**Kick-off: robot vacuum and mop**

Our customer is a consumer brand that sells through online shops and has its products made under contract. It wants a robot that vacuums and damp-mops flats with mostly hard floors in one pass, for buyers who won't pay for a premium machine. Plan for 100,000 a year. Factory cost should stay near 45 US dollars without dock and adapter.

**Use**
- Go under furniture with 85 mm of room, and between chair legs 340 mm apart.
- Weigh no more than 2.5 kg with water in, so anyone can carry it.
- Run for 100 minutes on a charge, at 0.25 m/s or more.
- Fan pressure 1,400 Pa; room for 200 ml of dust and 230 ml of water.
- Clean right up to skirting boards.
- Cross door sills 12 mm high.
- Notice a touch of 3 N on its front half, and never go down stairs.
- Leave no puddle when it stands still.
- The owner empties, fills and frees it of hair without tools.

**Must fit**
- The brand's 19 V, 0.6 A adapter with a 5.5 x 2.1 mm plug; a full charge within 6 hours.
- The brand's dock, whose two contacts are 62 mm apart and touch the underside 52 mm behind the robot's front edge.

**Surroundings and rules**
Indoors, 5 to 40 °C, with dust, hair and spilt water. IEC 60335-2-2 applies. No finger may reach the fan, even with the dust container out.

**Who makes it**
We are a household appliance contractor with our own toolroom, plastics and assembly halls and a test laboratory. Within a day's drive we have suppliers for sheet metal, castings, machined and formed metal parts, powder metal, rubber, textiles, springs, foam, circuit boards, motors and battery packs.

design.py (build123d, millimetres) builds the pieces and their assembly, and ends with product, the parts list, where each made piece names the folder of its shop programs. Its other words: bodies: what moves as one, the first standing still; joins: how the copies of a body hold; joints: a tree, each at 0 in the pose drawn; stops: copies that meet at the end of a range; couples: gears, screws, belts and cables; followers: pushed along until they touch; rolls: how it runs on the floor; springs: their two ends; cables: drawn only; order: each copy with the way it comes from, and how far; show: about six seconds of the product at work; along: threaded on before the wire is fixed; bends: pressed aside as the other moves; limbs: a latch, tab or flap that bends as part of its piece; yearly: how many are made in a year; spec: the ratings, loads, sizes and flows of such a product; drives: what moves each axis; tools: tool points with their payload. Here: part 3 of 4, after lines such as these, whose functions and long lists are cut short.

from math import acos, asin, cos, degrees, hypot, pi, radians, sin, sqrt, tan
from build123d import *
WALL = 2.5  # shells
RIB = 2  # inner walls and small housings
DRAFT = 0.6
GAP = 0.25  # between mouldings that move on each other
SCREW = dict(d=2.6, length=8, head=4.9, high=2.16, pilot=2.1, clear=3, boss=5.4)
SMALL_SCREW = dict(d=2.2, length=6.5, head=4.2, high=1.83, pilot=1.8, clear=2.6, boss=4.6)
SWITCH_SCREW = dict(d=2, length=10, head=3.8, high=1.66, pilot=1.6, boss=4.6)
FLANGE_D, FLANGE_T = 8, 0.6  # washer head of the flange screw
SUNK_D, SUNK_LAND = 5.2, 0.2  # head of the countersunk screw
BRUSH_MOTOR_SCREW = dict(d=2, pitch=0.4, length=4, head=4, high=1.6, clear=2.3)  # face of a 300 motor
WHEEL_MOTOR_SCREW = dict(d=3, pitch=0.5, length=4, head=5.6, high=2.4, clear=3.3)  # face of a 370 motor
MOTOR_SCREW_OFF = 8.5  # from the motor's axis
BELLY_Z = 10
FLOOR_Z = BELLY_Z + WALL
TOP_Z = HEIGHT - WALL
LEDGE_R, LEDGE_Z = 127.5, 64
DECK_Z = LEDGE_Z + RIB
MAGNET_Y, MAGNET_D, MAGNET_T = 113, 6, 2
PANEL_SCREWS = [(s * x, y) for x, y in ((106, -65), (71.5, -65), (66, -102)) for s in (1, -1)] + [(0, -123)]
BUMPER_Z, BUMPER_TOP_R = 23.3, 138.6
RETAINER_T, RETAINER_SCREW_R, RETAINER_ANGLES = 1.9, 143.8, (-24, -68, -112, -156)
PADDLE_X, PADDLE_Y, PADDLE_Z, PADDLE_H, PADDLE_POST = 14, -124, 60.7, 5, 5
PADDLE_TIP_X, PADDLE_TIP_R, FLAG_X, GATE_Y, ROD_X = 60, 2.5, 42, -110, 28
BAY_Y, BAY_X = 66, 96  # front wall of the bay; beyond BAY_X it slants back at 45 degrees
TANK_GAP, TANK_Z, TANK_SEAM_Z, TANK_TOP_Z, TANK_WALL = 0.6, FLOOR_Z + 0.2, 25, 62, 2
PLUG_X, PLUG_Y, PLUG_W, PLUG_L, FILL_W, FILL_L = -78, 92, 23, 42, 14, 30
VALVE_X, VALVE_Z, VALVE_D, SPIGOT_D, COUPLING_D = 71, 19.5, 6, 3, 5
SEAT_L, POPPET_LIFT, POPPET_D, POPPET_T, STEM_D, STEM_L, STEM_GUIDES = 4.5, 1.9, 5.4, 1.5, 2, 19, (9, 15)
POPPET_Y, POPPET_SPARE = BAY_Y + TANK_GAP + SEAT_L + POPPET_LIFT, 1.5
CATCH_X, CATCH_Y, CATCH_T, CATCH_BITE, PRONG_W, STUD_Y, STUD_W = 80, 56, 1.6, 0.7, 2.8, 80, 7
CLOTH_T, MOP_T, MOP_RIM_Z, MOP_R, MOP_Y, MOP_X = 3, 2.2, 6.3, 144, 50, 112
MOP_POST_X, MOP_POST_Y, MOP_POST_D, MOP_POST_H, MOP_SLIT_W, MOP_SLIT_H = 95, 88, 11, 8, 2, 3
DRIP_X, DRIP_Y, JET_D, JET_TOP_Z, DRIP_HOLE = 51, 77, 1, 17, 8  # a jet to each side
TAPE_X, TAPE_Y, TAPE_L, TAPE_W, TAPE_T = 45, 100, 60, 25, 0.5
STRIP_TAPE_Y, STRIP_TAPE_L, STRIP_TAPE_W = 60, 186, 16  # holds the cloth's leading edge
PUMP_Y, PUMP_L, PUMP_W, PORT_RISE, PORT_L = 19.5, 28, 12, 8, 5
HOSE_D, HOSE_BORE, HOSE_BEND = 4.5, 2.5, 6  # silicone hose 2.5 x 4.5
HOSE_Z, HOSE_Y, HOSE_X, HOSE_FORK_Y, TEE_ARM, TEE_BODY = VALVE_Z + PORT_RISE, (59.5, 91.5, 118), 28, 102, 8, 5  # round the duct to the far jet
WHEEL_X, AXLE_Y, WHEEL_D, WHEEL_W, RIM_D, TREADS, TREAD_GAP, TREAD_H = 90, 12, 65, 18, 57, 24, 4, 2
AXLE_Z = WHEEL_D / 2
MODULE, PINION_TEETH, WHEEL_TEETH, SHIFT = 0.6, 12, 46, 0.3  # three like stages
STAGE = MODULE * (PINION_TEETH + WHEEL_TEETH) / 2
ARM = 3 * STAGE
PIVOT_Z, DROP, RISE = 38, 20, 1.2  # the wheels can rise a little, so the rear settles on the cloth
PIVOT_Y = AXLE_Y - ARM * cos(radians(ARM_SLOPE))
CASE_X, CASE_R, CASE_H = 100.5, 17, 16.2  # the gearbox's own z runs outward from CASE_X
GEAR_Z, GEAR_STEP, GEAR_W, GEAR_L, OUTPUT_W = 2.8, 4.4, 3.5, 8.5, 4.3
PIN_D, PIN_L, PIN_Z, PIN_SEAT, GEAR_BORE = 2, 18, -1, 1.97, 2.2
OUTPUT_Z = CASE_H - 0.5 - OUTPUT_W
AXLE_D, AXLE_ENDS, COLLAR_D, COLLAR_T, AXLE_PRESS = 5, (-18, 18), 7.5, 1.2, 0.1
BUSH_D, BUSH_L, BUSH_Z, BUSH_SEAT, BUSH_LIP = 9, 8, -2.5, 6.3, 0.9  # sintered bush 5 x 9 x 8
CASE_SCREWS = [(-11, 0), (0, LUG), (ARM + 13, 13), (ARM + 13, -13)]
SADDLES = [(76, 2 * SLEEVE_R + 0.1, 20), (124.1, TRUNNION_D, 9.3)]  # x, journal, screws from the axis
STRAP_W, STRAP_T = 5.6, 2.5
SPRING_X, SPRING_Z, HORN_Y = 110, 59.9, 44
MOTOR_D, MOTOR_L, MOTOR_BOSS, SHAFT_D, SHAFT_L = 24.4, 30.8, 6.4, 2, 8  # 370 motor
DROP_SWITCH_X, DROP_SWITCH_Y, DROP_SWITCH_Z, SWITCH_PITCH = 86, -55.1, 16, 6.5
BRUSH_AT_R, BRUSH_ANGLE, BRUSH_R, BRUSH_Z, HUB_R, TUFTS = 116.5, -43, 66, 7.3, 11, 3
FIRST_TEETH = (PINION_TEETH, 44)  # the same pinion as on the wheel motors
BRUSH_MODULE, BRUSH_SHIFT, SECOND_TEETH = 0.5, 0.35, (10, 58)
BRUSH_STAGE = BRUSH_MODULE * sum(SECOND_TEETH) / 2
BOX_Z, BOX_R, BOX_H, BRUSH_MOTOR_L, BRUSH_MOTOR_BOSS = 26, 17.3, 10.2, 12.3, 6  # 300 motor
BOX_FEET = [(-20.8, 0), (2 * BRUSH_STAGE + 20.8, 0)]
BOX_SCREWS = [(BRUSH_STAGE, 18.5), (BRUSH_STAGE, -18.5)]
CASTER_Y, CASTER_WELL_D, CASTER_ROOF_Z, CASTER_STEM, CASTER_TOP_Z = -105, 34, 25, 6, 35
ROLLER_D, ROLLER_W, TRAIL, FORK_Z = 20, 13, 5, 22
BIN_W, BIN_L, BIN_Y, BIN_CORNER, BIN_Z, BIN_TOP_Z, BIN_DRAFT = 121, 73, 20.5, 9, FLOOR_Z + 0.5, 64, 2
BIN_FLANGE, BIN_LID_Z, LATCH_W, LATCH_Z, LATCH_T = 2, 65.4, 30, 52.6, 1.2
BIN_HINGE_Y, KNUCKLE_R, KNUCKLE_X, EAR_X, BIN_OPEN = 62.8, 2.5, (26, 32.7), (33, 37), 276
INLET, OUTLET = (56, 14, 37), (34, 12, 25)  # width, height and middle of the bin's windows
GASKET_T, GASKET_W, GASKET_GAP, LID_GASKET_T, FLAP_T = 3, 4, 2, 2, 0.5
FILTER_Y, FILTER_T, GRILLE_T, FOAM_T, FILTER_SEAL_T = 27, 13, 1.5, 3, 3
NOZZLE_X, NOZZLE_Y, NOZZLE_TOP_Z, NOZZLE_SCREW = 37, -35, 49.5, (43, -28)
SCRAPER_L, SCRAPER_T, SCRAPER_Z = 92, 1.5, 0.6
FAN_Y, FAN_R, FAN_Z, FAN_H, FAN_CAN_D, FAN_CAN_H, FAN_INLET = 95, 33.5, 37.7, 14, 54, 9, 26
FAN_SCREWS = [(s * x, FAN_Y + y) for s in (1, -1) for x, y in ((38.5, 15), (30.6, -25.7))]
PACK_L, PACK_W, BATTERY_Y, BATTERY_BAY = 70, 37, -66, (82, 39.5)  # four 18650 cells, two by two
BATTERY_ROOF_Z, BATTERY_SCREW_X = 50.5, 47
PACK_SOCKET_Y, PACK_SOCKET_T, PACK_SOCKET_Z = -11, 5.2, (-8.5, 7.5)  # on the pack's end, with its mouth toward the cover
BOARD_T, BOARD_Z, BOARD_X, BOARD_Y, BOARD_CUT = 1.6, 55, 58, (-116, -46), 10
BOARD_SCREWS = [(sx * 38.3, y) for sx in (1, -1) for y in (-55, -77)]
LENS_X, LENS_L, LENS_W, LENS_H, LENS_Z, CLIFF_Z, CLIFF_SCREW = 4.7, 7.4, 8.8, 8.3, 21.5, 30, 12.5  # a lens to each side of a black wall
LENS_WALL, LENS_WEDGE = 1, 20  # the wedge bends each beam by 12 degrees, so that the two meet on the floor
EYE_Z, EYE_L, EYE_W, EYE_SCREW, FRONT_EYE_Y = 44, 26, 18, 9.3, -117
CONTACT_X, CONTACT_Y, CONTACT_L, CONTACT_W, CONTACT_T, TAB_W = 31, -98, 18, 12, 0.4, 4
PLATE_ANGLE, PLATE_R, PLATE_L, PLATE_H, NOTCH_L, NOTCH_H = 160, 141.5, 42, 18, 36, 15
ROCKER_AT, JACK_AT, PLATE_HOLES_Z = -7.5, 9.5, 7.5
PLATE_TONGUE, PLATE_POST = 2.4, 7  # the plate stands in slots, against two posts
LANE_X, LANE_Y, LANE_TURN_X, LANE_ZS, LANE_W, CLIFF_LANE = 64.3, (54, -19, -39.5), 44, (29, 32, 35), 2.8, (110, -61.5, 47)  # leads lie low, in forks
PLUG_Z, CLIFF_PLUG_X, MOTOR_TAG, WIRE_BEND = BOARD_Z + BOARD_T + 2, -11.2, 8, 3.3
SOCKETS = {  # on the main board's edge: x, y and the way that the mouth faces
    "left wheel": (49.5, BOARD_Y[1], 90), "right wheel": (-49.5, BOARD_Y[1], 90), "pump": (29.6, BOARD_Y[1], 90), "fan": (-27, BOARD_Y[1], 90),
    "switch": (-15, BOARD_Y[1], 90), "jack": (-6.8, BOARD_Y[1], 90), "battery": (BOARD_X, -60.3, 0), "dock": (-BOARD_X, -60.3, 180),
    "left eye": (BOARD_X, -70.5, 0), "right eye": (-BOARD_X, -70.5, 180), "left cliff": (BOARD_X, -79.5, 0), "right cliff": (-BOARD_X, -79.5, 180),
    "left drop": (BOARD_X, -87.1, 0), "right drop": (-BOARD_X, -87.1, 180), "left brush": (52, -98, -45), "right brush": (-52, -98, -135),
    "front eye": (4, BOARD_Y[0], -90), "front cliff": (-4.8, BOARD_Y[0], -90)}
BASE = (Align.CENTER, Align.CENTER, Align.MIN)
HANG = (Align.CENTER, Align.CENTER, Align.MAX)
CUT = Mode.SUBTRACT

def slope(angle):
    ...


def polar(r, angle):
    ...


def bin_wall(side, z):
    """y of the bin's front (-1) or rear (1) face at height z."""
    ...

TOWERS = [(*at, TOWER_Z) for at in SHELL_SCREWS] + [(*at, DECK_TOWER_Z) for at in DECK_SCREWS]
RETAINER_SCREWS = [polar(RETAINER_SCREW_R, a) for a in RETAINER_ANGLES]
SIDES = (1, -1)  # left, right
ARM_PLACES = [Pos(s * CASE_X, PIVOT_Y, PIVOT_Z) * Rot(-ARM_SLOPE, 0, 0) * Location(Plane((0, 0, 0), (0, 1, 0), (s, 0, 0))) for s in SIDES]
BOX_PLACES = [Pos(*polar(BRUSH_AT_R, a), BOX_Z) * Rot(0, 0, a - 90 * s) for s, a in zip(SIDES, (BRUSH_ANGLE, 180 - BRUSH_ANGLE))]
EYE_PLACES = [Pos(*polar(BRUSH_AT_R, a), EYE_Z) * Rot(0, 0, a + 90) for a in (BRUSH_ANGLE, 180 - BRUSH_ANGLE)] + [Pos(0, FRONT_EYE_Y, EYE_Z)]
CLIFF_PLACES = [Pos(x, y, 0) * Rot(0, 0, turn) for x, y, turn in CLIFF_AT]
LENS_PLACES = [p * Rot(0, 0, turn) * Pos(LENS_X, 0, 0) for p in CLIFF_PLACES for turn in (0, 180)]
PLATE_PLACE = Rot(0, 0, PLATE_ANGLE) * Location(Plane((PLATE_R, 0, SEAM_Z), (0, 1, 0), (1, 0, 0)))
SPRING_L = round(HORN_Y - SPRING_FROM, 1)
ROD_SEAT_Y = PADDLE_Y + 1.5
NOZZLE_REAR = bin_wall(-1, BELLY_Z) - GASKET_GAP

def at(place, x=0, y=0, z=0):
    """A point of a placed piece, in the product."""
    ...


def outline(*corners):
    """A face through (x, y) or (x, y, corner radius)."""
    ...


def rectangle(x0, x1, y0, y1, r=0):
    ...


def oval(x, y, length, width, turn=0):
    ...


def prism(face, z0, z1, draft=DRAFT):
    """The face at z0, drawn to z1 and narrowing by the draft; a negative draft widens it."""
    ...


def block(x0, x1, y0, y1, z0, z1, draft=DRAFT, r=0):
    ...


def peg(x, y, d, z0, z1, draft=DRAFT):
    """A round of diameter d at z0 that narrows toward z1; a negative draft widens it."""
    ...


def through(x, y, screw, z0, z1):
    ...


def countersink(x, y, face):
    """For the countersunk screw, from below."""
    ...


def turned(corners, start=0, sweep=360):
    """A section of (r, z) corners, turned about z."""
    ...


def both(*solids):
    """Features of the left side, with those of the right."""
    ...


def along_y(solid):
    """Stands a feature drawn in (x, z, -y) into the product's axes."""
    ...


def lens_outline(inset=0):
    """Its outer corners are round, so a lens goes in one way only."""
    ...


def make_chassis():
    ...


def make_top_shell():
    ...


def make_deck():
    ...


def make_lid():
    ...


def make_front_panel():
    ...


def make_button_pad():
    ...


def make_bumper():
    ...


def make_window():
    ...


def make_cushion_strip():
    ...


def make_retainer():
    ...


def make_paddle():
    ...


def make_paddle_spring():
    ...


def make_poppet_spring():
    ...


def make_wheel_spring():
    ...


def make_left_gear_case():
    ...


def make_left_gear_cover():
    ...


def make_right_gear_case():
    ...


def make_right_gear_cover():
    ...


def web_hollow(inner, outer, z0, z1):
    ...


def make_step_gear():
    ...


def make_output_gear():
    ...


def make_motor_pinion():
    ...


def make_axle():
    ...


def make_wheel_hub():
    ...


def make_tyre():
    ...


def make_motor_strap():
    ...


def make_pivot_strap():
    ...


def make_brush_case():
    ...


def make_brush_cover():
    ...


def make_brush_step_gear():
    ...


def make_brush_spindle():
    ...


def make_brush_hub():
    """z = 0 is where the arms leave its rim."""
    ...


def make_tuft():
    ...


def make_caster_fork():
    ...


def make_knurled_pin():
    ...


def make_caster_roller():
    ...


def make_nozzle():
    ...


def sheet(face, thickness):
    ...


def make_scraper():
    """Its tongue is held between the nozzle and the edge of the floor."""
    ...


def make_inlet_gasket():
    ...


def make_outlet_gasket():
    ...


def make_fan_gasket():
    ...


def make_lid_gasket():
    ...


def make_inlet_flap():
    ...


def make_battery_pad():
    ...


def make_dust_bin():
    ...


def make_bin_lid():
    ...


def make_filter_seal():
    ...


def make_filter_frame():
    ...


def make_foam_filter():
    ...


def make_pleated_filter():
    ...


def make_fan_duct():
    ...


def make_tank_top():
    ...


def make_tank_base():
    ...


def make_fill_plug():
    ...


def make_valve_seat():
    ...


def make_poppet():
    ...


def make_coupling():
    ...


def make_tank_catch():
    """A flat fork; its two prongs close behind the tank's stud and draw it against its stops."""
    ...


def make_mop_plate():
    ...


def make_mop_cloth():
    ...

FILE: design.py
# ---------------------------------------------------------------- electrics

def make_battery_cover():
    length, width = BATTERY_BAY
    with BuildPart() as cover:
        with BuildSketch():
            RectangleRounded(length - 0.6, width - 0.6, 3)
            RectangleRounded(2 * BATTERY_SCREW_X + 8.4, 10, 1)
        extrude(amount=RIB)
        add(both(countersink(BATTERY_SCREW_X, 0, 0)), mode=CUT)
        add(both(block(PACK_L / 2 + 0.4, PACK_L / 2 + 2, -12, 12, RIB, RIB + 3, 0)))
    return cover.part


def make_switch_plate():
    with BuildPart() as plate:
        add(block(-PLATE_L / 2, PLATE_L / 2, -PLATE_TONGUE, PLATE_H, 0, RIB, 0))
        x, top = NOTCH_L / 2 - GAP, NOTCH_H - GAP
        add(prism(outline((-x, 0), (x, 0), (x, top, 2.5), (-x, top, 2.5)), RIB, RIB + 3.6))  # the round corners lead it into the shell's notch
        add(block(1.6 - NOTCH_L / 2, NOTCH_L / 2 - 1.6, 1.4, NOTCH_H - 1.6, RIB, RIB + 4, -DRAFT, 1.2), mode=CUT)
        with BuildSketch():
            with Locations((ROCKER_AT, PLATE_HOLES_Z)):
                Rectangle(13.5, 8.5)  # cut-out of a 15 x 10.5 rocker switch
            with Locations((JACK_AT, PLATE_HOLES_Z)):
                Circle(4.1)  # 5.5 x 2.1 panel jack, M8
        extrude(amount=RIB, mode=CUT)
    return plate.part


def contact(folded):
    """A plate under the belly; its two tabs pass through the floor and are folded over."""
    t, out, rise, toe = CONTACT_T, CONTACT_L / 2 + CONTACT_T / 2, WALL + CONTACT_T, 3
    if folded:
        half = [(out, -t, 2 * t), (out, rise, 2 * t), (out - toe, rise), (out - toe, WALL), (out - t, WALL, t), (out - t, 0, t)]
    else:
        tall = rise + toe - 4 * t + pi / 2 * 1.4 * t
        half = [(out, -t, 2 * t), (out, tall), (out - t, tall), (out - t, 0, t)]
    left = [(-c[0], *c[1:]) for c in half]
    with BuildPart() as part:
        add(along_y(prism(outline(*half, *left[::-1]), -TAB_W / 2, TAB_W / 2, 0)))
        add(block(1.2 - out, out - 1.2, -CONTACT_W / 2, CONTACT_W / 2, -t, 0, 0, 1))
    return part.part


def make_contact():
    return contact(True)


def lens_hollow(inset):
    """Its floor is a wedge that thickens toward the other lens."""
    wedge = Plane((LENS_L / 2 - LENS_WALL, 0, inset), z_dir=(slope(LENS_WEDGE), 0, 1))
    return prism(lens_outline(0.1 + inset), inset, LENS_H + 1, -DRAFT).split(wedge)


def make_cliff_lens():
    with BuildPart() as lens:
        add(prism(lens_outline(0.1), 0, LENS_H, -DRAFT))
        add(lens_hollow(LENS_WALL), mode=CUT)
    return lens.part


MAIN_OUTLINE = [(-BOARD_X, BOARD_Y[1]), (-BOARD_X, -92), (BOARD_CUT - BOARD_X, -102), (BOARD_CUT - BOARD_X, BOARD_Y[0]),
                (BOARD_X - BOARD_CUT, BOARD_Y[0]), (BOARD_X - BOARD_CUT, -102), (BOARD_X, -92), (BOARD_X, BOARD_Y[1])]
CLIFF_OUTLINE = [(CLIFF_PLUG_X - 2.6, -4.5), (CLIFF_SCREW + 3, -4.5), (CLIFF_SCREW + 3, 4.5), (CLIFF_PLUG_X - 2.6, 4.5)]
EYE_OUTLINE = [(-EYE_L / 2, -EYE_W / 2), (EYE_L / 2, -EYE_W / 2), (EYE_L / 2, EYE_W / 2), (-EYE_L / 2, EYE_W / 2)]
BOARD_HOLE, SENSOR_HOLE = 3.2, 2.7


def board(corners, holes, d):
    with BuildPart() as part:
        with BuildSketch():
            Polygon(*corners, align=None)
            with Locations(*holes):
                Circle(d / 2, mode=CUT)
        extrude(amount=BOARD_T, dir=(0, 0, 1))
    return part.part


def make_main_board():
    return board(MAIN_OUTLINE, BOARD_SCREWS, BOARD_HOLE)


def make_cliff_board():
    return board(CLIFF_OUTLINE, [(CLIFF_SCREW, 0)], SENSOR_HOLE)


def make_eye_board():
    return board(EYE_OUTLINE, [(EYE_SCREW, 0), (-EYE_SCREW, 0)], SENSOR_HOLE)


# ---------------------------------------------------------------- bought parts

def pan_screw(screw, point=True, flange=0):
    r, length, head, high = screw["d"] / 2, screw["length"], screw["head"] / 2, screw["high"] + flange
    tip = [(0.2 * r, -length), (r, 1.6 * r - length)] if point else [(0.75 * r, -length), (r, 0.24 * r - length)]
    washer = [(FLANGE_D / 2, 0), (FLANGE_D / 2, flange), (head, flange)] if flange else [(head, 0)]
    with BuildPart() as part:
        with BuildSketch(Plane.XZ):
            Polygon((0, -length), *tip, (r, 0), *washer, (head, high - 0.45 * screw["high"]), (0.65 * head, high), (0, high), align=None)
        revolve(axis=Axis.Z)
        with BuildSketch(Plane.XY.offset(high)):  # cross recess
            Rectangle(1.1 * head, 0.25 * head)
            Rectangle(0.25 * head, 1.1 * head)
        extrude(amount=-0.55 * screw["high"], mode=CUT)
    return part.part


def make_screw():
    return pan_screw(SCREW)


def make_small_screw():
    return pan_screw(SMALL_SCREW)


def make_switch_screw():
    return pan_screw(SWITCH_SCREW)


def make_flange_screw():
    return pan_screw(SCREW, flange=FLANGE_T)


def make_sunk_screw():
    """Its top is at z = 0."""
    r, length, head = SCREW["d"] / 2, SCREW["length"], SUNK_D / 2
    with BuildPart() as part:
        with BuildSketch(Plane.XZ):
            Polygon((0, -length), (0.2 * r, -length), (r, 1.6 * r - length), (r, r - head - SUNK_LAND), (head, -SUNK_LAND), (head, 0), (0, 0), align=None)
        revolve(axis=Axis.Z)
        with BuildSketch():  # cross recess
            Rectangle(1.1 * head, 0.25 * head)
            Rectangle(0.25 * head, 1.1 * head)
        extrude(amount=-1.1, mode=CUT)
    return part.part


def make_wheel_motor_screw():
    return pan_screw(WHEEL_MOTOR_SCREW, point=False)


def make_brush_motor_screw():
    return pan_screw(BRUSH_MOTOR_SCREW, point=False)


def dowel(d, length):
    with BuildPart() as part:
        Cylinder(d / 2, length, align=BASE)
        chamfer(part.edges().filter_by(GeomType.CIRCLE), 0.2)
    return part.part


def make_gear_pin():
    return dowel(PIN_D, PIN_L)


def make_brush_pin():
    return dowel(PIN_D, 12)


def make_magnet():
    return dowel(MAGNET_D, MAGNET_T)


def make_bush():
    with BuildPart() as bush:
        add(dowel(BUSH_D, BUSH_L))
        Cylinder(AXLE_D / 2, BUSH_L, align=BASE, mode=CUT)
    return bush.part


def motor_can(length, boss_d, screw):
    with BuildPart() as can:
        Cylinder(MOTOR_D / 2, length, align=HANG)
        fillet(can.edges().filter_by(GeomType.CIRCLE), 0.8)
        Cylinder(boss_d / 2, 1.2, align=BASE)
        with Locations((0, MOTOR_SCREW_OFF), (0, -MOTOR_SCREW_OFF)):
            Cylinder(screw["d"] / 2, 3, align=HANG, mode=CUT)
    return can.part


def make_wheel_motor():
    with BuildPart() as motor:
        add(motor_can(MOTOR_L, MOTOR_BOSS, WHEEL_MOTOR_SCREW))
        add([peg(0, 0, MOTOR_D - 0.6, -MOTOR_L, -MOTOR_L - BOARD_T, 0), block(-6, 6, 7.5, 10, -MOTOR_L - 1, -MOTOR_L - 5.5, 0).rotate(Axis.Z, 90)])  # Hall board and its socket
        add(peg(0, 0, SHAFT_D + 0.04, 2, -MOTOR_L - 3, 0), mode=CUT)
    return motor.part


def make_wheel_rotor():
    with BuildPart() as rotor:
        add([Pos(0, 0, -MOTOR_L - 5.5) * dowel(SHAFT_D, SHAFT_L + MOTOR_L + 5.5), peg(0, 0, 12, -MOTOR_L - 2.2, -MOTOR_L - 5, 0)])  # shaft and magnet disc
    return rotor.part


def make_brush_motor():
    with BuildPart() as motor:
        add(motor_can(BRUSH_MOTOR_L, BRUSH_MOTOR_BOSS, BRUSH_MOTOR_SCREW))
        add([block(s * MOTOR_TAG - 0.2, s * MOTOR_TAG + 0.2, -1.2, 1.2, -BRUSH_MOTOR_L, -BRUSH_MOTOR_L - 2.5, 0) for s in SIDES] + [peg(0, 0, BRUSH_MOTOR_BOSS, -BRUSH_MOTOR_L, -BRUSH_MOTOR_L - 1.2, 0)])
        add(peg(0, 0, SHAFT_D + 0.04, 2, -BRUSH_MOTOR_L - 2, 0), mode=CUT)
    return motor.part


def make_brush_rotor():
    with BuildPart() as rotor:
        add(Pos(0, 0, -BRUSH_MOTOR_L - 1.4) * dowel(SHAFT_D, SHAFT_L + BRUSH_MOTOR_L + 1.4))
    return rotor.part


def make_fan_casing():
    with BuildPart() as casing:
        add(peg(0, 0, FAN_CAN_D, FAN_H, FAN_H + FAN_CAN_H, 3))
        fillet(casing.faces().sort_by(Axis.Z)[-1].edges(), 2)
        Cylinder(FAN_R, FAN_H, align=BASE)
        with BuildSketch():
            for x, y in FAN_SCREWS:
                add(oval(0.9 * x, 0.9 * (y - FAN_Y), 16, 8, degrees(acos(x / hypot(x, y - FAN_Y))) * (1 if y > FAN_Y else -1)))
        extrude(amount=RIB)
        add([peg(0, 0, 2 * FAN_R - 3, 1.5, FAN_H - 1.5, 0), peg(0, 0, FAN_INLET, 0, 2, 0), peg(0, 0, 3.04, 2, FAN_H + 6, 0)] + [through(x, y - FAN_Y, SCREW, 0, RIB) for x, y in FAN_SCREWS], mode=CUT)
        add([turned([(FAN_R - 3, 2.5), (FAN_R + 1, 2.5), (FAN_R + 1, FAN_H - 2), (FAN_R - 3, FAN_H - 2)], a - 25, 50) for a in (0, 90, 180)], mode=CUT)  # outlets
    return casing.part


def make_impeller():
    r, low, high = FAN_R - 4, 2, FAN_H - 2
    with BuildPart() as impeller:
        add([web_hollow(FAN_INLET / 2, r, low, low + 1), peg(0, 0, 2 * r, high - 1, high, 0), peg(0, 0, 3, high, FAN_H + 5.9, 0), peg(0, 0, 12, high - 1, high - 6, 40)])
        with BuildSketch(Plane.XY.offset(low + 1)):
            with PolarLocations(20, 9):
                Rectangle(19, 1, rotation=42)
        extrude(amount=high - low - 2)
    return impeller.part

def make_pump():
    half, head = PUMP_W / 2, PUMP_L - 12
    with BuildPart() as pump:  # its axis runs along y from the motor's tail; z = 0 is the inlet's middle
        add([along_y(peg(0, 5.2, PUMP_W, 0, -head, 0)), block(-half, half, head, PUMP_L, -4, PORT_RISE + 4, 0, 1), block(-3.5, 3.5, -7.5, 1, -1, 1, 0, 1)])
        add([along_y(peg(0, z, SPIGOT_D, -PUMP_L, -PUMP_L - PORT_L, 0)) for z in (0, PORT_RISE)])
        add([along_y(peg(0, z, 1.4, -PUMP_L + 4, -PUMP_L - PORT_L, 0)) for z in (0, PORT_RISE)] + [peg(0, PUMP_L - 4, 3, -1, PORT_RISE + 1, 0), through(0, -4, SCREW, -1, 1)], mode=CUT)
    return pump.part


def hose(*corners):
    with BuildPart() as part:
        with BuildLine() as path:
            FilletPolyline(*corners, radius=HOSE_BEND) if len(corners) > 2 else Line(*corners)
        with BuildSketch(Plane(corners[0], z_dir=Vector(corners[1]) - Vector(corners[0]))):
            Circle(HOSE_D / 2)
            Circle(HOSE_BORE / 2, mode=CUT)
        sweep(path=path.wire())
    return part.part


def make_inlet_hose():
    return hose((VALVE_X, PUMP_Y + PUMP_L + 0.5, VALVE_Z), (VALVE_X, BAY_Y - 5, VALVE_Z))


def make_outlet_hose():
    return hose((VALVE_X, PUMP_Y + PUMP_L + 0.5, HOSE_Z), (VALVE_X, HOSE_Y[0], HOSE_Z), (DRIP_X, HOSE_Y[0], HOSE_Z), (DRIP_X, DRIP_Y - TEE_BODY / 2 - 0.5, HOSE_Z))


def make_near_hose():
    return hose((DRIP_X, DRIP_Y, FLOOR_Z + 0.5), (DRIP_X, DRIP_Y, HOSE_Z - TEE_BODY / 2 - 0.5))


def make_far_hose():
    plan = [(DRIP_X, DRIP_Y + TEE_BODY / 2 + 0.5), (DRIP_X, HOSE_Y[1]), (HOSE_X, HOSE_Y[1]), (HOSE_X, HOSE_Y[2]), (-HOSE_X, HOSE_Y[2]), (-HOSE_X, DRIP_Y), (-DRIP_X, DRIP_Y)]
    return hose(*[(x, y, HOSE_Z) for x, y in plan], (-DRIP_X, DRIP_Y, FLOOR_Z + 0.5))


def make_tee():
    with BuildPart() as tee:
        Box(TEE_BODY, TEE_BODY, TEE_BODY)
        add([along_y(peg(0, 0, SPIGOT_D, -TEE_ARM, TEE_ARM, 0)), peg(0, 0, SPIGOT_D, 0, -TEE_ARM, 0)])
        add([along_y(peg(0, 0, 1.8, -TEE_ARM, TEE_ARM, 0)), peg(0, 0, 1.6, 0, -TEE_ARM, 0)], mode=CUT)
    return tee.part


def make_battery():
    with BuildPart() as pack:
        with BuildSketch(Plane.YZ):
            RectangleRounded(PACK_W, PACK_W, 9.2)
        extrude(amount=PACK_L / 2, both=True)
        fillet(pack.faces().filter_by(Axis.X).edges(), 1)
        add(block(PACK_L / 2 - 0.5, PACK_L / 2 + PACK_SOCKET_T, PACK_SOCKET_Y - 5, PACK_SOCKET_Y + 5, *PACK_SOCKET_Z, 0))
    return pack.part


def make_tape():
    return sheet(rectangle(-TAPE_L / 2, TAPE_L / 2, -TAPE_W / 2, TAPE_W / 2), TAPE_T)


def make_strip_tape():
    return sheet(rectangle(-STRIP_TAPE_L / 2, STRIP_TAPE_L / 2, -STRIP_TAPE_W / 2, STRIP_TAPE_W / 2), TAPE_T)


# Lever microswitch 12.8 x 6.5 x 5.8, with holes 6.5 apart
LEVER_AT, LEVER_LIFT, LEVER_L, LEVER_W = (-5.4, 5.3), 12.5, 10.8, 3.2
SWITCH_L, SWITCH_H, SWITCH_T, SWITCH_FOOT, PLUNGER_X, PLUNGER_D, TAG_PITCH, TAG_L = 12.8, 6.5, 5.8, 1.5, -1.5, 1.6, 5.08, 3.5


def make_drop_switch():
    top = SWITCH_H - SWITCH_FOOT
    with BuildPart() as case:
        with Locations((0, top - SWITCH_H / 2, SWITCH_T / 2)):
            Box(SWITCH_L, SWITCH_H, SWITCH_T)
        chamfer(case.edges().filter_by(Axis.Z), 0.4)
        with Locations(*[(s * SWITCH_PITCH / 2, 0, SWITCH_T / 2) for s in SIDES]):
            Cylinder(1, SWITCH_T, mode=CUT)
        with Locations((PLUNGER_X, top - 1.4, SWITCH_T / 2)):
            Box(PLUNGER_D + 0.9, 2.8, PLUNGER_D + 0.1, mode=CUT)  # the plunger's guide
        with Locations((*LEVER_AT, SWITCH_T / 2)):
            Cylinder(0.65, LEVER_W + 0.2, mode=CUT)  # groove for the lever's hinge
        with BuildSketch(Plane.XY.offset(SWITCH_T - 1.2)):
            with Locations((0, top - SWITCH_H / 2)):
                Rectangle(SWITCH_L, SWITCH_H)
                Rectangle(SWITCH_L - 0.4, SWITCH_H - 0.4, mode=CUT)
        extrude(amount=0.15, mode=CUT)  # joint of case and cover
    return case.part


def make_drop_lever():
    top, foot = (PLUNGER_X - LEVER_AT[0]) * slope(LEVER_LIFT) + LEVER_AT[1] - 0.1, SWITCH_H - SWITCH_FOOT - 1
    with BuildPart() as lever:
        with Locations(Location((*LEVER_AT, SWITCH_T / 2), (0, 0, LEVER_LIFT))):
            Cylinder(0.6, LEVER_W)
            Box(LEVER_L, 0.3, LEVER_W, align=(Align.MIN, Align.CENTER, Align.CENTER))
        with Locations(Location((PLUNGER_X, (top + foot) / 2, SWITCH_T / 2), (90, 0, 0))):
            Cylinder(PLUNGER_D / 2, top - foot)
    return lever.part


def make_drop_terminals():
    with BuildPart() as tags:
        with Locations(*[(k * TAG_PITCH, -SWITCH_FOOT - TAG_L / 2, SWITCH_T / 2) for k in (-1, 0, 1)]):
            Box(0.5, TAG_L, 1.2)
    return tags.part


def make_power_switch():
    with BuildPart() as housing:
        add([block(-7.5, 7.5, -5.25, 5.25, 0, 1.5, 0, 1), block(-6.6, 6.6, -4.1, 4.1, 0, -10.5, 0)] + [block(x - 0.4, x + 0.4, -1.4, 1.4, -10.5, -16.5, 0) for x in (0, 5)])
        add(both(along_y(prism(outline((6.55, -RIB), (7.3, -RIB - 0.4), (6.55, -6.8)), -1.9, 1.9, 0))))  # snap wedges
        add([block(-5.6, 5.6, -3.4, 3.4, -5, 2, 0), along_y(peg(0, 0.75, 1.3, -3.85, 3.85, 0))], mode=CUT)
    return housing.part


def make_power_rocker():
    with BuildPart() as rocker:
        with BuildSketch(Plane.XZ):
            with Locations(Location((0, 0.75), -11)):
                Circle(5.45)
                Polygon((0, 1.05), (-5.45, 2.1), (-5.45, -2), (5.45, -2), (5.45, 2.1), align=None, mode=Mode.INTERSECT)
        extrude(amount=3.25, both=True)
        add(along_y(peg(0, 0.75, 1.2, -3.8, 3.8, 0)))
    return rocker.part


def make_jack():
    with BuildPart() as jack:
        add([peg(0, 0, 10, 0, 2, 0), peg(0, 0, 8, 0, -8, 0), peg(0, 0, 6.5, -8, -13, 0)])
        add(web_hollow(1.05, 2.85, 2, -7), mode=CUT)
    return jack.part


def make_jack_nut():
    with BuildPart() as nut:
        with BuildSketch():
            RegularPolygon(5.5, 6, major_radius=False)
            Circle(4, mode=CUT)
        extrude(amount=2)
    return nut.part


# ---------------------------------------------------------------- assembly

FLIP = Rot(180, 0, 0)
WHEELS = [Pos(s * WHEEL_X, AXLE_Y, AXLE_Z) * Rot(0, s * 90, 0) for s in SIDES]
BRUSHES = [Pos(*at(p)[:2], BRUSH_Z) * Rot(0, 0, turn) for p, turn in zip(BOX_PLACES, (BRUSH_ANGLE - 90, 270 - BRUSH_ANGLE))]
BRUSH_MOTORS = [p * Pos(2 * BRUSH_STAGE, 0, BOX_H + RIB) * FLIP for p in BOX_PLACES]
PINIONS = [p * Pos(0, 0, GEAR_Z - 0.5) for p in ARM_PLACES] + [p * Pos(0, 0, RIB + 0.2) for p in BRUSH_MOTORS]
DROP_SWITCHES = [Pos(s * DROP_SWITCH_X, DROP_SWITCH_Y, DROP_SWITCH_Z) for s in SIDES]
FRONT_WALL, REAR_WALL = Rot(90 + BIN_DRAFT, 0, 0), Rot(90 - BIN_DRAFT, 0, 0)
FLAP_PLACE = Pos(0, bin_wall(-1, INLET[2]) + RIB + FLAP_T, INLET[2]) * FRONT_WALL
FILTER_PLACE = Pos(0, FILTER_Y, 0) * Rot(0, 0, 180) * Rot(90, 0, 0)
ROCKER_PLACE, JACK_PLACE = (PLATE_PLACE * Pos(x, PLATE_HOLES_Z, RIB) for x in (ROCKER_AT, JACK_AT))
CASTER = Pos(0, CASTER_Y, 0)
PACK_PLACE = Pos(0, BATTERY_Y, BELLY_Z + RIB + PACK_W / 2)
ROLLER_PLACE = CASTER * Pos(0, TRAIL, ROLLER_D / 2) * Rot(0, 90, 0)

if __name__ == "__main__":
    screw, small_screw, flange_screw, sunk_screw = make_screw(), make_small_screw(), make_flange_screw(), make_sunk_screw()
    paddle, paddle_spring, wheel_spring, magnet, tape = make_paddle(), make_paddle_spring(), make_wheel_spring(), make_magnet(), make_tape()
    step_gear, output_gear, pinion, gear_pin, axle, bush = make_step_gear(), make_output_gear(), make_motor_pinion(), make_gear_pin(), make_axle(), make_bush()
    wheel_motor, wheel_rotor, wheel_hub, tyre = make_wheel_motor(), make_wheel_rotor(), make_wheel_hub(), make_tyre()
    motor_strap, pivot_strap, drop_switch, drop_lever, drop_terminals = make_motor_strap(), make_pivot_strap(), make_drop_switch(), make_drop_lever(), make_drop_terminals()
    brush_case, brush_cover, brush_step_gear, brush_spindle = make_brush_case(), make_brush_cover(), make_brush_step_gear(), make_brush_spindle()
    brush_pin, brush_motor, brush_rotor, brush_hub, tuft = make_brush_pin(), make_brush_motor(), make_brush_rotor(), make_brush_hub(), make_tuft()
    cliff_lens, cliff_board, eye_board, charging_contact, tank_catch = make_cliff_lens(), make_cliff_board(), make_eye_board(), make_contact(), make_tank_catch()
    knurled_pin, strip_tape = make_knurled_pin(), make_strip_tape()
    switch_screw, wheel_motor_screw, brush_motor_screw = make_switch_screw(), make_wheel_motor_screw(), make_brush_motor_screw()
    assembly = Compound(children=[
        Location() * make_chassis(),  # Chassis-1
        Location() * make_top_shell(),  # Top shell-1
        Location() * make_deck(),  # Deck-1
        Location() * make_lid(),  # Lid-1
        Location() * make_front_panel(),  # Front panel-1
        Location() * make_button_pad(),  # Button pad-1
        *[Pos(0, MAGNET_Y, z - MAGNET_T) * magnet for z in (DECK_Z + RIB, TOP_Z - 0.2)],  # Lid magnet
        *[Pos(x, y, z - WALL) * FLIP * screw for x, y, z in TOWERS],  # Shell screw
        *[Pos(x, y, LEDGE_Z) * FLIP * small_screw for x, y in PANEL_SCREWS],  # Panel screw
        Location() * make_bumper(),  # Bumper-1
        Location() * make_window(),  # Bumper window-1
        Location() * make_cushion_strip(),  # Cushion strip-1
        Location() * make_retainer(),  # Bumper retainer-1
        *[Pos(x, y, BUMPER_Z - RETAINER_T) * FLIP * small_screw for x, y in RETAINER_SCREWS],  # Retainer screw
        *[Pos(s * PADDLE_X, PADDLE_Y, PADDLE_Z) * Rot(0, 90 - 90 * s, 0) * paddle for s in SIDES],  # Bumper paddle
        *[Pos(s * ROD_X, ROD_SEAT_Y, PADDLE_Z) * Rot(-90, 0, 0) * paddle_spring for s in SIDES],  # Paddle spring
        *[Pos(s * PADDLE_X, PADDLE_Y, PADDLE_Z - PADDLE_H / 2 - 0.2) * FLIP * flange_screw for s in SIDES],  # Paddle screw
        ARM_PLACES[0] * make_left_gear_case(),  # Left gear case-1
        ARM_PLACES[0] * make_left_gear_cover(),  # Left gear cover-1
        ARM_PLACES[1] * make_right_gear_case(),  # Right gear case-1
        ARM_PLACES[1] * make_right_gear_cover(),  # Right gear cover-1
        *[p * Pos(x, s * y, CASE_H + RIB) * small_screw for s, p in zip(SIDES, ARM_PLACES) for x, y in CASE_SCREWS],  # Gearbox screw
        *[p * wheel_motor for p in ARM_PLACES],  # Wheel motor
        *[p * wheel_rotor for p in ARM_PLACES],  # Wheel motor rotor
        *[p * Pos(0, s * MOTOR_SCREW_OFF, RIB) * wheel_motor_screw for p in ARM_PLACES for s in SIDES],  # Wheel motor screw
        *[p * pinion for p in PINIONS],  # Motor pinion
        *[p * Pos(k * STAGE, 0, PIN_Z) * gear_pin for p in ARM_PLACES for k in (1, 2)],  # Gear pin
        *[p * Pos((k + 1) * STAGE, 0, GEAR_Z + k * GEAR_STEP) * step_gear for p in ARM_PLACES for k in (0, 1)],  # Step gear
        *[p * Pos(ARM, 0, OUTPUT_Z) * output_gear for p in ARM_PLACES],  # Output gear
        *[p * Pos(ARM, 0, BUSH_Z) * bush for p in ARM_PLACES],  # Axle bush
        *[p * Pos(ARM, 0, 0) * axle for p in ARM_PLACES],  # Axle
        *[p * wheel_hub for p in WHEELS],  # Wheel hub
        *[p * tyre for p in WHEELS],  # Tyre
        *[Pos(s * SADDLES[0][0], PIVOT_Y, PIVOT_Z) * motor_strap for s in SIDES],  # Motor strap
        *[Pos(s * SADDLES[1][0], PIVOT_Y, PIVOT_Z) * pivot_strap for s in SIDES],  # Pivot strap
        *[Pos(s * x, PIVOT_Y + way * off, PIVOT_Z + STRAP_T) * screw for s in SIDES for x, _, off in SADDLES for way in SIDES],  # Strap screw
        *[Pos(s * SPRING_X, HORN_Y - SPRING_L, SPRING_Z) * Rot(-90, 0, 0) * wheel_spring for s in SIDES],  # Wheel spring
        *[p * drop_switch for p in DROP_SWITCHES],  # Drop switch
        *[p * drop_lever for p in DROP_SWITCHES],  # Drop switch lever
        *[p * drop_terminals for p in DROP_SWITCHES],  # Drop switch terminals
        *[Pos(s * (DROP_SWITCH_X + SWITCH_PITCH / 2), DROP_SWITCH_Y, DROP_SWITCH_Z + SWITCH_T) * switch_screw for s in SIDES],  # Drop switch screw
        *[p * brush_case for p in BOX_PLACES],  # Brush gear case
        *[p * brush_cover for p in BOX_PLACES],  # Brush gear cover
        *[p * brush_spindle for p in BOX_PLACES],  # Brush spindle gear
        *[p * Pos(BRUSH_STAGE, 0, 0) * brush_step_gear for p in BOX_PLACES],  # Brush step gear
        *[p * Pos(BRUSH_STAGE, 0, -0.2) * brush_pin for p in BOX_PLACES],  # Brush gear pin
        *[p * brush_motor for p in BRUSH_MOTORS],  # Brush motor
        *[p * brush_rotor for p in BRUSH_MOTORS],  # Brush motor rotor
        *[p * Pos(0, s * MOTOR_SCREW_OFF, RIB) * brush_motor_screw for p in BRUSH_MOTORS for s in SIDES],  # Brush motor screw
        *[p * Pos(x, y, BOX_H + RIB) * small_screw for p in BOX_PLACES for x, y in BOX_SCREWS],  # Brush cover screw
        *[p * Pos(x, y, RIB) * screw for p in BOX_PLACES for x, y in BOX_FEET],  # Brush drive screw
        *[p * brush_hub for p in BRUSHES],  # Side brush hub
        *[p * Rot(0, 0, 360 / TUFTS * k) * tuft for p in BRUSHES for k in range(TUFTS)],  # Bristle tuft
        CASTER * make_caster_fork(),  # Caster fork-1
        ROLLER_PLACE * make_caster_roller(),  # Caster roller-1
        ROLLER_PLACE * Pos(0, 0, -PIN_L / 2) * gear_pin,  # Caster pin-1
        CASTER * Pos(0, 0, CASTER_TOP_Z) * flange_screw,  # Caster screw-1
        Location() * make_nozzle(),  # Suction nozzle-1
        Pos(0, NOZZLE_REAR + SCRAPER_T, 0) * Rot(90, 0, 0) * make_scraper(),  # Scraper-1
        *[Pos(s * NOZZLE_SCREW[0], NOZZLE_SCREW[1], BELLY_Z - RIB) * FLIP * sunk_screw for s in SIDES],  # Nozzle screw
        Pos(0, bin_wall(-1, INLET[2]) - GASKET_GAP + GASKET_T, INLET[2]) * FRONT_WALL * make_inlet_gasket(),  # Inlet gasket-1
        Pos(0, bin_wall(1, OUTLET[2]) + GASKET_GAP, OUTLET[2]) * REAR_WALL * make_outlet_gasket(),  # Outlet gasket-1
        Location() * make_dust_bin(),  # Dust bin-1
        Location() * make_bin_lid(),  # Bin lid-1
        *[Pos(s * EAR_X[1], BIN_HINGE_Y, BIN_LID_Z) * Rot(0, s * 90, 0) * knurled_pin for s in SIDES],  # Bin hinge pin
        Pos(0, BIN_Y, BIN_LID_Z - LID_GASKET_T) * make_lid_gasket(),  # Bin lid gasket-1
        FLAP_PLACE * make_inlet_flap(),  # Inlet flap-1
        FILTER_PLACE * make_filter_frame(),  # Filter frame-1
        FILTER_PLACE * Pos(0, 0, (FILTER_T - FILTER_SEAL_T) / 2) * make_filter_seal(),  # Filter seal-1
        FILTER_PLACE * make_foam_filter(),  # Foam filter-1
        FILTER_PLACE * Pos(0, 0, FOAM_T) * make_pleated_filter(),  # Pleated filter-1
        Location() * make_fan_duct(),  # Fan duct-1
        Pos(0, FAN_Y, FAN_Z - GASKET_GAP) * make_fan_gasket(),  # Fan gasket-1
        Pos(0, FAN_Y, FAN_Z) * make_fan_casing(),  # Suction fan-1
        Pos(0, FAN_Y, FAN_Z) * make_impeller(),  # Fan impeller-1
        *[Pos(x, y, FAN_Z + RIB) * screw for x, y in FAN_SCREWS],  # Fan screw
        Location() * make_tank_base(),  # Tank base-1
        Location() * make_tank_top(),  # Tank top-1
        Pos(PLUG_X, PLUG_Y, TANK_TOP_Z) * make_fill_plug(),  # Fill plug-1
        Pos(VALVE_X, BAY_Y + TANK_GAP, VALVE_Z) * Rot(-90, 0, 0) * make_valve_seat(),  # Valve seat-1
        Pos(VALVE_X, POPPET_Y, VALVE_Z) * Rot(-90, 0, 0) * make_poppet(),  # Valve poppet-1
        Pos(VALVE_X, POPPET_Y + POPPET_T, VALVE_Z) * Rot(-90, 0, 0) * make_poppet_spring(),  # Poppet spring-1
        Pos(VALVE_X, BAY_Y - 3, VALVE_Z) * Rot(-90, 0, 0) * make_coupling(),  # Water coupling-1
        *[Pos(s * CATCH_X, CATCH_Y, BELLY_Z) * tank_catch for s in SIDES],  # Tank catch
        *[Pos(s * CATCH_X, CATCH_Y, BELLY_Z - CATCH_T) * FLIP * small_screw for s in SIDES],  # Catch screw
        Location() * make_mop_plate(),  # Mop plate-1
        *[Pos(s * MOP_POST_X, MOP_POST_Y, TANK_Z + MOP_POST_H - MOP_SLIT_H - RIB) * FLIP * small_screw for s in SIDES],  # Mop plate screw
        *[Pos(s * TAPE_X, TAPE_Y, CLOTH_T + TAPE_T) * tape for s in SIDES],  # Hook tape
        *[Pos(s * TAPE_X, TAPE_Y, CLOTH_T) * tape for s in SIDES],  # Loop tape
        Pos(0, STRIP_TAPE_Y, CLOTH_T + TAPE_T) * strip_tape,  # Hook strip-1
        Pos(0, STRIP_TAPE_Y, CLOTH_T) * strip_tape,  # Loop strip-1
        Location() * make_mop_cloth(),  # Mop cloth-1
        Pos(VALVE_X, PUMP_Y, VALVE_Z) * make_pump(),  # Water pump-1
        Pos(VALVE_X, PUMP_Y - 4, VALVE_Z + 1) * screw,  # Pump screw-1
        Location() * make_inlet_hose(),  # Inlet hose-1
        Location() * make_outlet_hose(),  # Outlet hose-1
        Pos(DRIP_X, DRIP_Y, HOSE_Z) * make_tee(),  # Hose tee-1
        Location() * make_near_hose(),  # Near jet hose-1
        Location() * make_far_hose(),  # Far jet hose-1
        PACK_PLACE * make_battery(),  # Battery pack-1
        Pos(0, BATTERY_Y, BATTERY_ROOF_Z - 2) * make_battery_pad(),  # Battery pad-1
        Pos(0, BATTERY_Y, BELLY_Z) * make_battery_cover(),  # Battery cover-1
        *[Pos(s * BATTERY_SCREW_X, BATTERY_Y, BELLY_Z) * FLIP * sunk_screw for s in SIDES],  # Battery cover screw
        Pos(0, 0, BOARD_Z) * make_main_board(),  # Main board-1
        *[Pos(x, y, BOARD_Z + BOARD_T) * screw for x, y in BOARD_SCREWS],  # Board screw
        *[p * Pos(0, 0, LENS_Z) * cliff_lens for p in LENS_PLACES],  # Cliff lens
        *[p * Pos(0, 0, CLIFF_Z + BOARD_T) * FLIP * cliff_board for p in CLIFF_PLACES],  # Cliff sensor board
        *[p * Pos(CLIFF_SCREW, 0, CLIFF_Z + BOARD_T) * small_screw for p in CLIFF_PLACES],  # Cliff sensor screw
        *[p * eye_board for p in EYE_PLACES],  # Obstacle sensor board
        *[p * Pos(s * EYE_SCREW, 0, BOARD_T) * small_screw for p in EYE_PLACES for s in SIDES],  # Obstacle sensor screw
        *[Pos(s * CONTACT_X, CONTACT_Y, BELLY_Z) * charging_contact for s in SIDES],  # Charging contact
        PLATE_PLACE * make_switch_plate(),  # Switch plate-1
        ROCKER_PLACE * make_power_switch(),  # Power switch-1
        ROCKER_PLACE * make_power_rocker(),  # Power switch rocker-1
        JACK_PLACE * make_jack(),  # Charging jack-1
        JACK_PLACE * Pos(0, 0, -RIB - 2) * make_jack_nut(),  # Jack nut-1
    ])


# ---------------------------------------------------------------- product

UP, DOWN, REARWARD, FORWARD, LEFT, RIGHT = [0, 0, 1], [0, 0, -1], [0, 1, 0], [0, -1, 0], [1, 0, 0], [-1, 0, 0]
BLACK, BLUE, GREY, WHITE = "#1d1e21 plastic", "#2f609f plastic", "#59606e plastic", "#ecebe4 plastic"
HANDS = [(1, "left", "Left", LEFT, RIGHT), (2, "right", "Right", RIGHT, LEFT)]  # copy number, names, outward, inward
WHEEL_MOTOR = "brushed DC motor 370, 12 V, 6000 rpm, 3.6 mN m, with Hall encoder and suppression capacitors"
BRUSH_MOTOR = "brushed DC motor 300, 12 V, 3500 rpm, 1.1 mN m, with suppression capacitors"
FAN = "brushless DC fan motor with centrifugal impeller and casing, 14.4 V 15 W, 15000 rpm, 1400 Pa, with driver and speed signal"
DROP_SWITCH = "subminiature microswitch with lever, 13 x 6, 3 A, PCB"
POWER_SWITCH = "rectangular rocker switch 15 x 10.5, cut-out 13.5 x 8.5, 1-pole, 3 A"
TAPE = "hook-and-loop tape 25 x 60"
STRIP_TAPE = "hook-and-loop tape 16 x 186"
HOSE = "silicone hose 2.5 x 4.5"
FLANGE_SCREW = {"bought": "washer-head tapping screw 2.6 x 8, head 8", "material": "steel", "finish": "zinc steel", "grams": 0.7,
                "threads": [{"male": True, "d": 2.6, "pitch": -1.17, "from": [0, 0, 0], "to": [0, 0, -8]}]}
SUNK_SCREW = {"bought": "countersunk tapping screw 2.6 x 8, head 5.2", "material": "steel", "finish": "zinc steel", "grams": 0.3,
              "threads": [{"male": True, "d": 2.6, "pitch": -1.17, "from": [0, 0, -1.5], "to": [0, 0, -8]}]}


def motor_threads(screw):
    return [{"male": False, "d": screw["d"], "pitch": screw["pitch"], "from": [0, s * MOTOR_SCREW_OFF, 0], "to": [0, s * MOTOR_SCREW_OFF, -3]} for s in SIDES]


def made(folder, material, finish, **more):
    return {"folder": folder, "material": material, "finish": finish, **more}


def bought(name, material, finish, grams, **more):
    return {"bought": name, "material": material, "finish": finish, "grams": grams, **more}


def copies(name, first, last=None):
    return [f"{name}-{k}" for k in range(first, (last or first) + 1)]


def share(name, n, each):
    """The copies of a piece that belong to side n."""
    return copies(name, (n - 1) * each + 1, n * each)


def put(names, way=None, travel=70, **more):
    return {"put": [names] if isinstance(names, str) else names, **({"from": way, "travel": travel} if way else {}), **more}


def group(name, *steps):
    return {"group": name, "steps": list(steps)}


def hinge(name, on, moves, place, axis, **more):
    return {"name": name, "type": "hinge", "on": on, "moves": moves, "at": list(place), "axis": list(axis), **more}


def slide(name, moves, place, axis, travel, **more):
    return {"name": name, "type": "slide", "on": "frame", "moves": moves, "at": list(place), "axis": axis, "range": [0, travel], **more}


def side_bodies(n, side, Side):
    return {f"{side} arm": [f"{Side} gear case-1", f"{Side} gear cover-1", f"Wheel motor-{n}", f"Axle bush-{n}", *share("Gearbox screw", n, 4), *share("Wheel motor screw", n, 2), *share("Gear pin", n, 2)],
            f"{side} wheel": [f"Axle-{n}", f"Output gear-{n}", f"Wheel hub-{n}", f"Tyre-{n}"], f"{side} second gear": [f"Step gear-{2 * n}"], f"{side} first gear": [f"Step gear-{2 * n - 1}"],
            f"{side} wheel rotor": [f"Wheel motor rotor-{n}", f"Motor pinion-{n}"], f"{side} drop lever": [f"Drop switch lever-{n}"], f"{side} paddle": [f"Bumper paddle-{n}"],
            f"{side} brush": [f"Brush spindle gear-{n}", f"Side brush hub-{n}", *share("Bristle tuft", n, TUFTS)], f"{side} brush gear": [f"Brush step gear-{n}"],
            f"{side} brush rotor": [f"Brush motor rotor-{n}", f"Motor pinion-{n + 2}"]}


def side_joints(n, side):
    arm, box, s = ARM_PLACES[n - 1], BOX_PLACES[n - 1], SIDES[n - 1]
    inward = [0, 0, -s]
    return [hinge(f"{side} suspension", "frame", f"{side} arm", at(arm), RIGHT, range=[-RISE, DROP], lifted=True),
            *[hinge(f"{side} {name}", f"{side} arm", f"{side} {name}", at(arm, k * STAGE, 0, 6), LEFT) for k, name in ((3, "wheel"), (2, "second gear"), (1, "first gear"), (0, "wheel rotor"))],
            *[hinge(f"{side} {name}", "frame", f"{side} {name}", at(box, k * BRUSH_STAGE, 0, 4), inward) for k, name in enumerate(("brush", "brush gear", "brush rotor"))],
            hinge(f"{side} drop lever", "frame", f"{side} drop lever", at(DROP_SWITCHES[n - 1], *LEVER_AT, SWITCH_T / 2), DOWN, range=[0, 10.5]),
            hinge(f"{side} paddle", "frame", f"{side} paddle", (s * PADDLE_X, PADDLE_Y, PADDLE_Z), [0, 0, s], range=[0, 5.5])]


def side_couples(n, side):
    wheel = [("wheel", f"Output gear-{n}"), ("second gear", f"Step gear-{2 * n}"), ("first gear", f"Step gear-{2 * n - 1}"), ("wheel rotor", f"Motor pinion-{n}")]
    brush = [("brush", f"Brush spindle gear-{n}"), ("brush gear", f"Brush step gear-{n}"), ("brush rotor", f"Motor pinion-{n + 2}")]
    return [{"follows": f"{side} {b[0]}", "drive": f"{side} {a[0]}", "ratio": -large / small, "between": [b[1], a[1]]}
            for train, stages in ((wheel, 3 * [(PINION_TEETH, WHEEL_TEETH)]), (brush, [SECOND_TEETH, FIRST_TEETH])) for a, b, (small, large) in zip(train, train[1:], stages)]


def side_joins(n, Side):
    # The tyre is stretched over its lugs, the contact's tabs are folded, and axles and hinge pins are knurled
    return [[f"Axle bush-{n}", f"{Side} gear case-1", "press"], *[[pin, f"{Side} gear case-1", "press"] for pin in share("Gear pin", n, 2)], [f"Motor pinion-{n}", f"Wheel motor rotor-{n}", "press"],
            [f"Output gear-{n}", f"Axle-{n}", "press"], [f"Wheel hub-{n}", f"Axle-{n}", "press"], [f"Tyre-{n}", f"Wheel hub-{n}", "snap"], [f"Bin hinge pin-{n}", "Dust bin-1", "press"],
            [f"Brush gear pin-{n}", f"Brush gear case-{n}", "press"], [f"Motor pinion-{n + 2}", f"Brush motor rotor-{n}", "press"], [f"Side brush hub-{n}", f"Brush spindle gear-{n}", "snap"],
            *[[f"Side brush hub-{n}", t, "overmould"] for t in share("Bristle tuft", n, TUFTS)], [f"Charging contact-{n}", "Chassis-1", "stake"],
            [f"Hook tape-{n}", "Mop plate-1", "glue"], [f"Loop tape-{n}", "Mop cloth-1", "sew"]]


def wheel_module(n, side, Side, out, inward):
    # Hub and output gear are each pressed with the axle's other end on an anvil, before the cover hides it
    return [group(f"{side} wheel module", put(f"{Side} gear case-1"), put(f"Axle bush-{n}", out), put(share("Gear pin", n, 2), out), put([f"Wheel motor-{n}", f"Wheel motor rotor-{n}"], inward),
                  put(share("Wheel motor screw", n, 2), out), put(f"Motor pinion-{n}", out), put(f"Axle-{n}", out), put(f"Wheel hub-{n}", inward), *[put(gear, out) for gear in share("Step gear", n, 2)],
                  put(f"Output gear-{n}", out), put(f"{Side} gear cover-1", out), put(share("Gearbox screw", n, 4), out), put(f"Tyre-{n}", inward)), put(f"@{side} wheel module", UP)]


def brush_drive(n, side):
    return [group(f"{side} brush motor", put(f"Brush gear cover-{n}"), put([f"Brush motor-{n}", f"Brush motor rotor-{n}"], UP), put(share("Brush motor screw", n, 2), DOWN), put(f"Motor pinion-{n + 2}", DOWN)),
            group(f"{side} brush drive", put(f"Brush gear case-{n}"), put(f"Brush gear pin-{n}", UP), put(f"Brush spindle gear-{n}", UP), put(f"Brush step gear-{n}", UP), put(f"@{side} brush motor", UP),
                  put(share("Brush cover screw", n, 2), UP)), put(f"@{side} brush drive", UP)]


OUTSIDE = [round(v, 4) for v in (*polar(1, PLATE_ANGLE), 0)]
INSIDE = [-v for v in OUTSIDE]
BIN_LIFT, LATCH_BEND = 100, 4.5
CORES = ["red", "black", "white", "yellow", "blue", "green"]


def harness(d, colours, *corners, on="frame", tags=()):
    """Cores of diameter d in one bundle through rounded corners. It starts on the body named, where the cores may fan out to tags."""
    points, count = [Vector(*c) for c in corners], len(colours)
    ways = [(b - a).normalized() for a, b in zip(points, points[1:])]
    spread = 0.52 * d / sin(pi / count) if count > 1 else 0
    across = (Vector(*tags[0]) - points[0] if tags else Plane(points[0], z_dir=ways[0]).x_dir).normalized()
    stations = [(points[0], ways[0], across)]
    for corner, a, b in zip(points[1:], ways, ways[1:]):
        back, onward = (WIRE_BEND * d + spread) * slope(a.get_angle(b) / 2), across.rotate(Axis((0, 0, 0), a.cross(b)), a.get_angle(b))
        stations += [(corner - a * back, a, across), (corner + b * back, b, onward)]
        across = onward
    stations.append((points[-1], ways[-1], across))
    cores = []
    for n, colour in enumerate(colours):
        places = [p + side.rotate(Axis((0, 0, 0), way), 360 * n / count) * spread for p, way, side in stations]
        places[0] = tags[n] if tags else places[0]
        cores.append({"d": d, "finish": f"{colour} plastic",
                      "through": [["frame" if k else on, [round(v, 2) for v in p], [round(v, 3) for v in way]] for k, (p, (_, way, _)) in enumerate(zip(places, stations))]})
    return cores

def into(socket, reach, aside=0):
    """The last straight of a cable, into a socket of the main board."""
    x, y, facing = SOCKETS[socket]
    return [at(Pos(x, y, PLUG_Z) * Rot(0, 0, facing), out, aside) for out in (reach, -1.5)]


def under(point, z):
    return (*point[:2], z)


def side_cables(n, side):
    s, eye, motor = SIDES[n - 1], EYE_PLACES[n - 1], BRUSH_MOTORS[n - 1]
    hall, cliff = at(ARM_PLACES[n - 1], -8.7, s * 2, -MOTOR_L - 5.5), at(CLIFF_PLACES[2 * n - 2], CLIFF_PLUG_X, 0, CLIFF_Z + BOARD_T + 4)
    wheel, sight, edge, lifted = into(f"{side} wheel", 17), into(f"{side} eye", 15), into(f"{side} cliff", 20), into(f"{side} drop", 7)
    drop, *drop_tags = (at(DROP_SWITCHES[n - 1], -k * TAG_PITCH, -SWITCH_FOOT - TAG_L + 0.7, SWITCH_T / 2 + 0.6) for k in (0.5, 0, 1))
    (_, y, z), over = CLIFF_LANE, PLUG_Z + 2.4
    cables = [*harness(0.8, CORES, hall, (wheel[0][0], *hall[1:]), under(wheel[0], hall[2]), *wheel, on=f"{side} arm"),
              *harness(0.7, CORES[:5], at(eye, 0, EYE_W / 2, BOARD_T + 2), at(eye, 0, EYE_W / 2 + 7, BOARD_T + 2), *sight),
              *harness(0.7, CORES[:4], cliff, under(cliff, z), (s * 123, y, z), (edge[0][0], y, z), (edge[0][0], y, PLUG_Z), *edge),
              *harness(0.9, CORES[:2], drop, under(drop, 50.5), (s * 75, drop[1], 50.5), (s * 75, drop[1], over), (s * 75, lifted[0][1], over), *lifted, tags=drop_tags)]
    for way, colour in zip(SIDES, CORES):
        tag = at(motor, way * MOTOR_TAG, 0, -BRUSH_MOTOR_L - 2)
        cables += harness(0.9, [colour], tag, under(tag, PLUG_Z), *into(f"{side} brush", 7, -s * way * 0.63))
    return cables


def past_bin(s, z, socket):
    """Through the forks: between the bin and a wheel, round the nozzle, and up to the board's rear edge."""
    rise = into(socket, LANE_Y[2] - BOARD_Y[1])
    return [(s * LANE_X, LANE_Y[1], z), (s * LANE_TURN_X, LANE_Y[1], z), (s * LANE_TURN_X, LANE_Y[2], z), under(rise[0], z), *rise]


def round_wheel(z):
    """From the switch plate, low between the spring's horn and the wall of the right wheel's well, to the lane."""
    x, y = 4 - SPRING_X, HORN_Y - 3.6
    return [(x, y, z), (x, LANE_Y[0], z), (-LANE_X, LANE_Y[0], z)]


def body_cables():
    front_eye, front_cliff = at(EYE_PLACES[2], 0, EYE_W / 2, BOARD_T + 2), at(CLIFF_PLACES[1], CLIFF_PLUG_X, 0, CLIFF_Z + BOARD_T + 4)
    battery, eye, lead_z = into("battery", 11), into("front eye", 17), BATTERY_ROOF_Z - 6.5
    switch, jack, (low, middle, high) = at(ROCKER_PLACE, 2.5, 1.4, -15), at(JACK_PLACE, 0, -3.25, -11.5), LANE_ZS
    pack, loop_z = at(PACK_PLACE, (PACK_L + PACK_SOCKET_T) / 2, PACK_SOCKET_Y, PACK_SOCKET_Z[0]), BELLY_Z + 7.2  # this loop lets the pack out to be unplugged
    switch_tags = [at(ROCKER_PLACE, x, 1.4, -15) for x in (0, 5)]
    cables = [*harness(1.2, CORES[:3], pack, under(pack, loop_z), (pack[0], BATTERY_Y, loop_z), (pack[0], BATTERY_Y, lead_z), (50, BATTERY_Y, lead_z), under(battery[0], lead_z), *battery),
              *harness(0.7, CORES[:5], front_eye, (0, -95, front_eye[2]), (17.5, -95, front_eye[2]), (17.5, -119, front_eye[2]), (15.5, -125, front_eye[2]), (15.5, eye[0][1], front_eye[2]), (15.5, *eye[0][1:]), *eye),
              *harness(0.7, CORES[:4], front_cliff, under(front_cliff, 41), (-15.5, -133, 46), (-15.5, -133, 53), (-7, -133, PLUG_Z), *into("front cliff", 6)),
              *harness(0.9, CORES[:2], (VALVE_X + 2, PUMP_Y, low), (VALVE_X + 2, PUMP_Y - 9, low), (LANE_X, PUMP_Y - 9, low), *past_bin(1, low, "pump")),
              *harness(0.9, CORES[:4], (-FAN_CAN_D / 2, FAN_Y - 4, 55), (-51, FAN_Y - 8, 55), (-51, 68, 55), (-51, 68, high), (-51, 59.5, high), (-LANE_X, 59.5, high), *past_bin(-1, high, "fan")),
              *harness(1.2, ["red", "red"], switch, under(switch, 43), (-121, HORN_Y - 4.5, 43), (-121, HORN_Y - 4.5, middle), *round_wheel(middle), *past_bin(-1, middle, "switch"), tags=switch_tags),
              *harness(1, CORES[:2], jack, (-121, HORN_Y - 3.6, low), *round_wheel(low), *past_bin(-1, low, "jack"))]
    for s, colour in zip(SIDES, CORES):
        tab, dock = (s * (CONTACT_X + CONTACT_L / 2 - 1.5), CONTACT_Y, FLOOR_Z + CONTACT_T), into("dock", 10 + s, s)
        cables += harness(1.2, [colour], tab, (tab[0], -92, 32 + s), (-48 - s, -92, 32 + s), (-48 - s, dock[0][1], 45 + s), under(dock[0], 45 + s), *dock)
    return cables


# Electrics: every harness ends in a keyed plug on the main board; its cores run straight into the socket here
# Rails: battery, 14.4 V, 2 A running and 3.5 A for moments, from the pack through the 3 A slow fuse and the rocker switch; logic, 3.3 V, 0.5 A, from a step-down converter;
#   charge, 19 V, 0.6 A, from the jack or the two dock contacts through a diode each and a 1 A fuse to the charger chip,
#   which holds 0.53 A and 16.8 V and watches the pack's thermistor without the controller.
# Wheel motors (0.6 A peak each): an H-bridge with current limit each, pulsed down to 12 V; six cores with the Hall encoder. Drop switches: inputs on which the controller stops both.
# Brush motors (0.4 A) and pump (0.1 A): a low-side transistor and a flyback diode each, pulsed likewise; two cores.
# Fan (1.1 A): its own driver; four cores for supply, speed command and speed signal.
# Three cliff and three obstacle boards: pulsed emitters and analogue inputs; four and five cores. Bumper: two light gates on the main board.
# The rocker switch cuts all drives; the start button pauses them.
product = {
    "name": "Robot vacuum and mop",
    "yearly": 100000,
    "pieces": {
        "Chassis": made("chassis", "ABS", BLACK),
        "Top shell": made("top_shell", "ABS", BLUE),
        "Deck": made("deck", "ABS", "clear"),
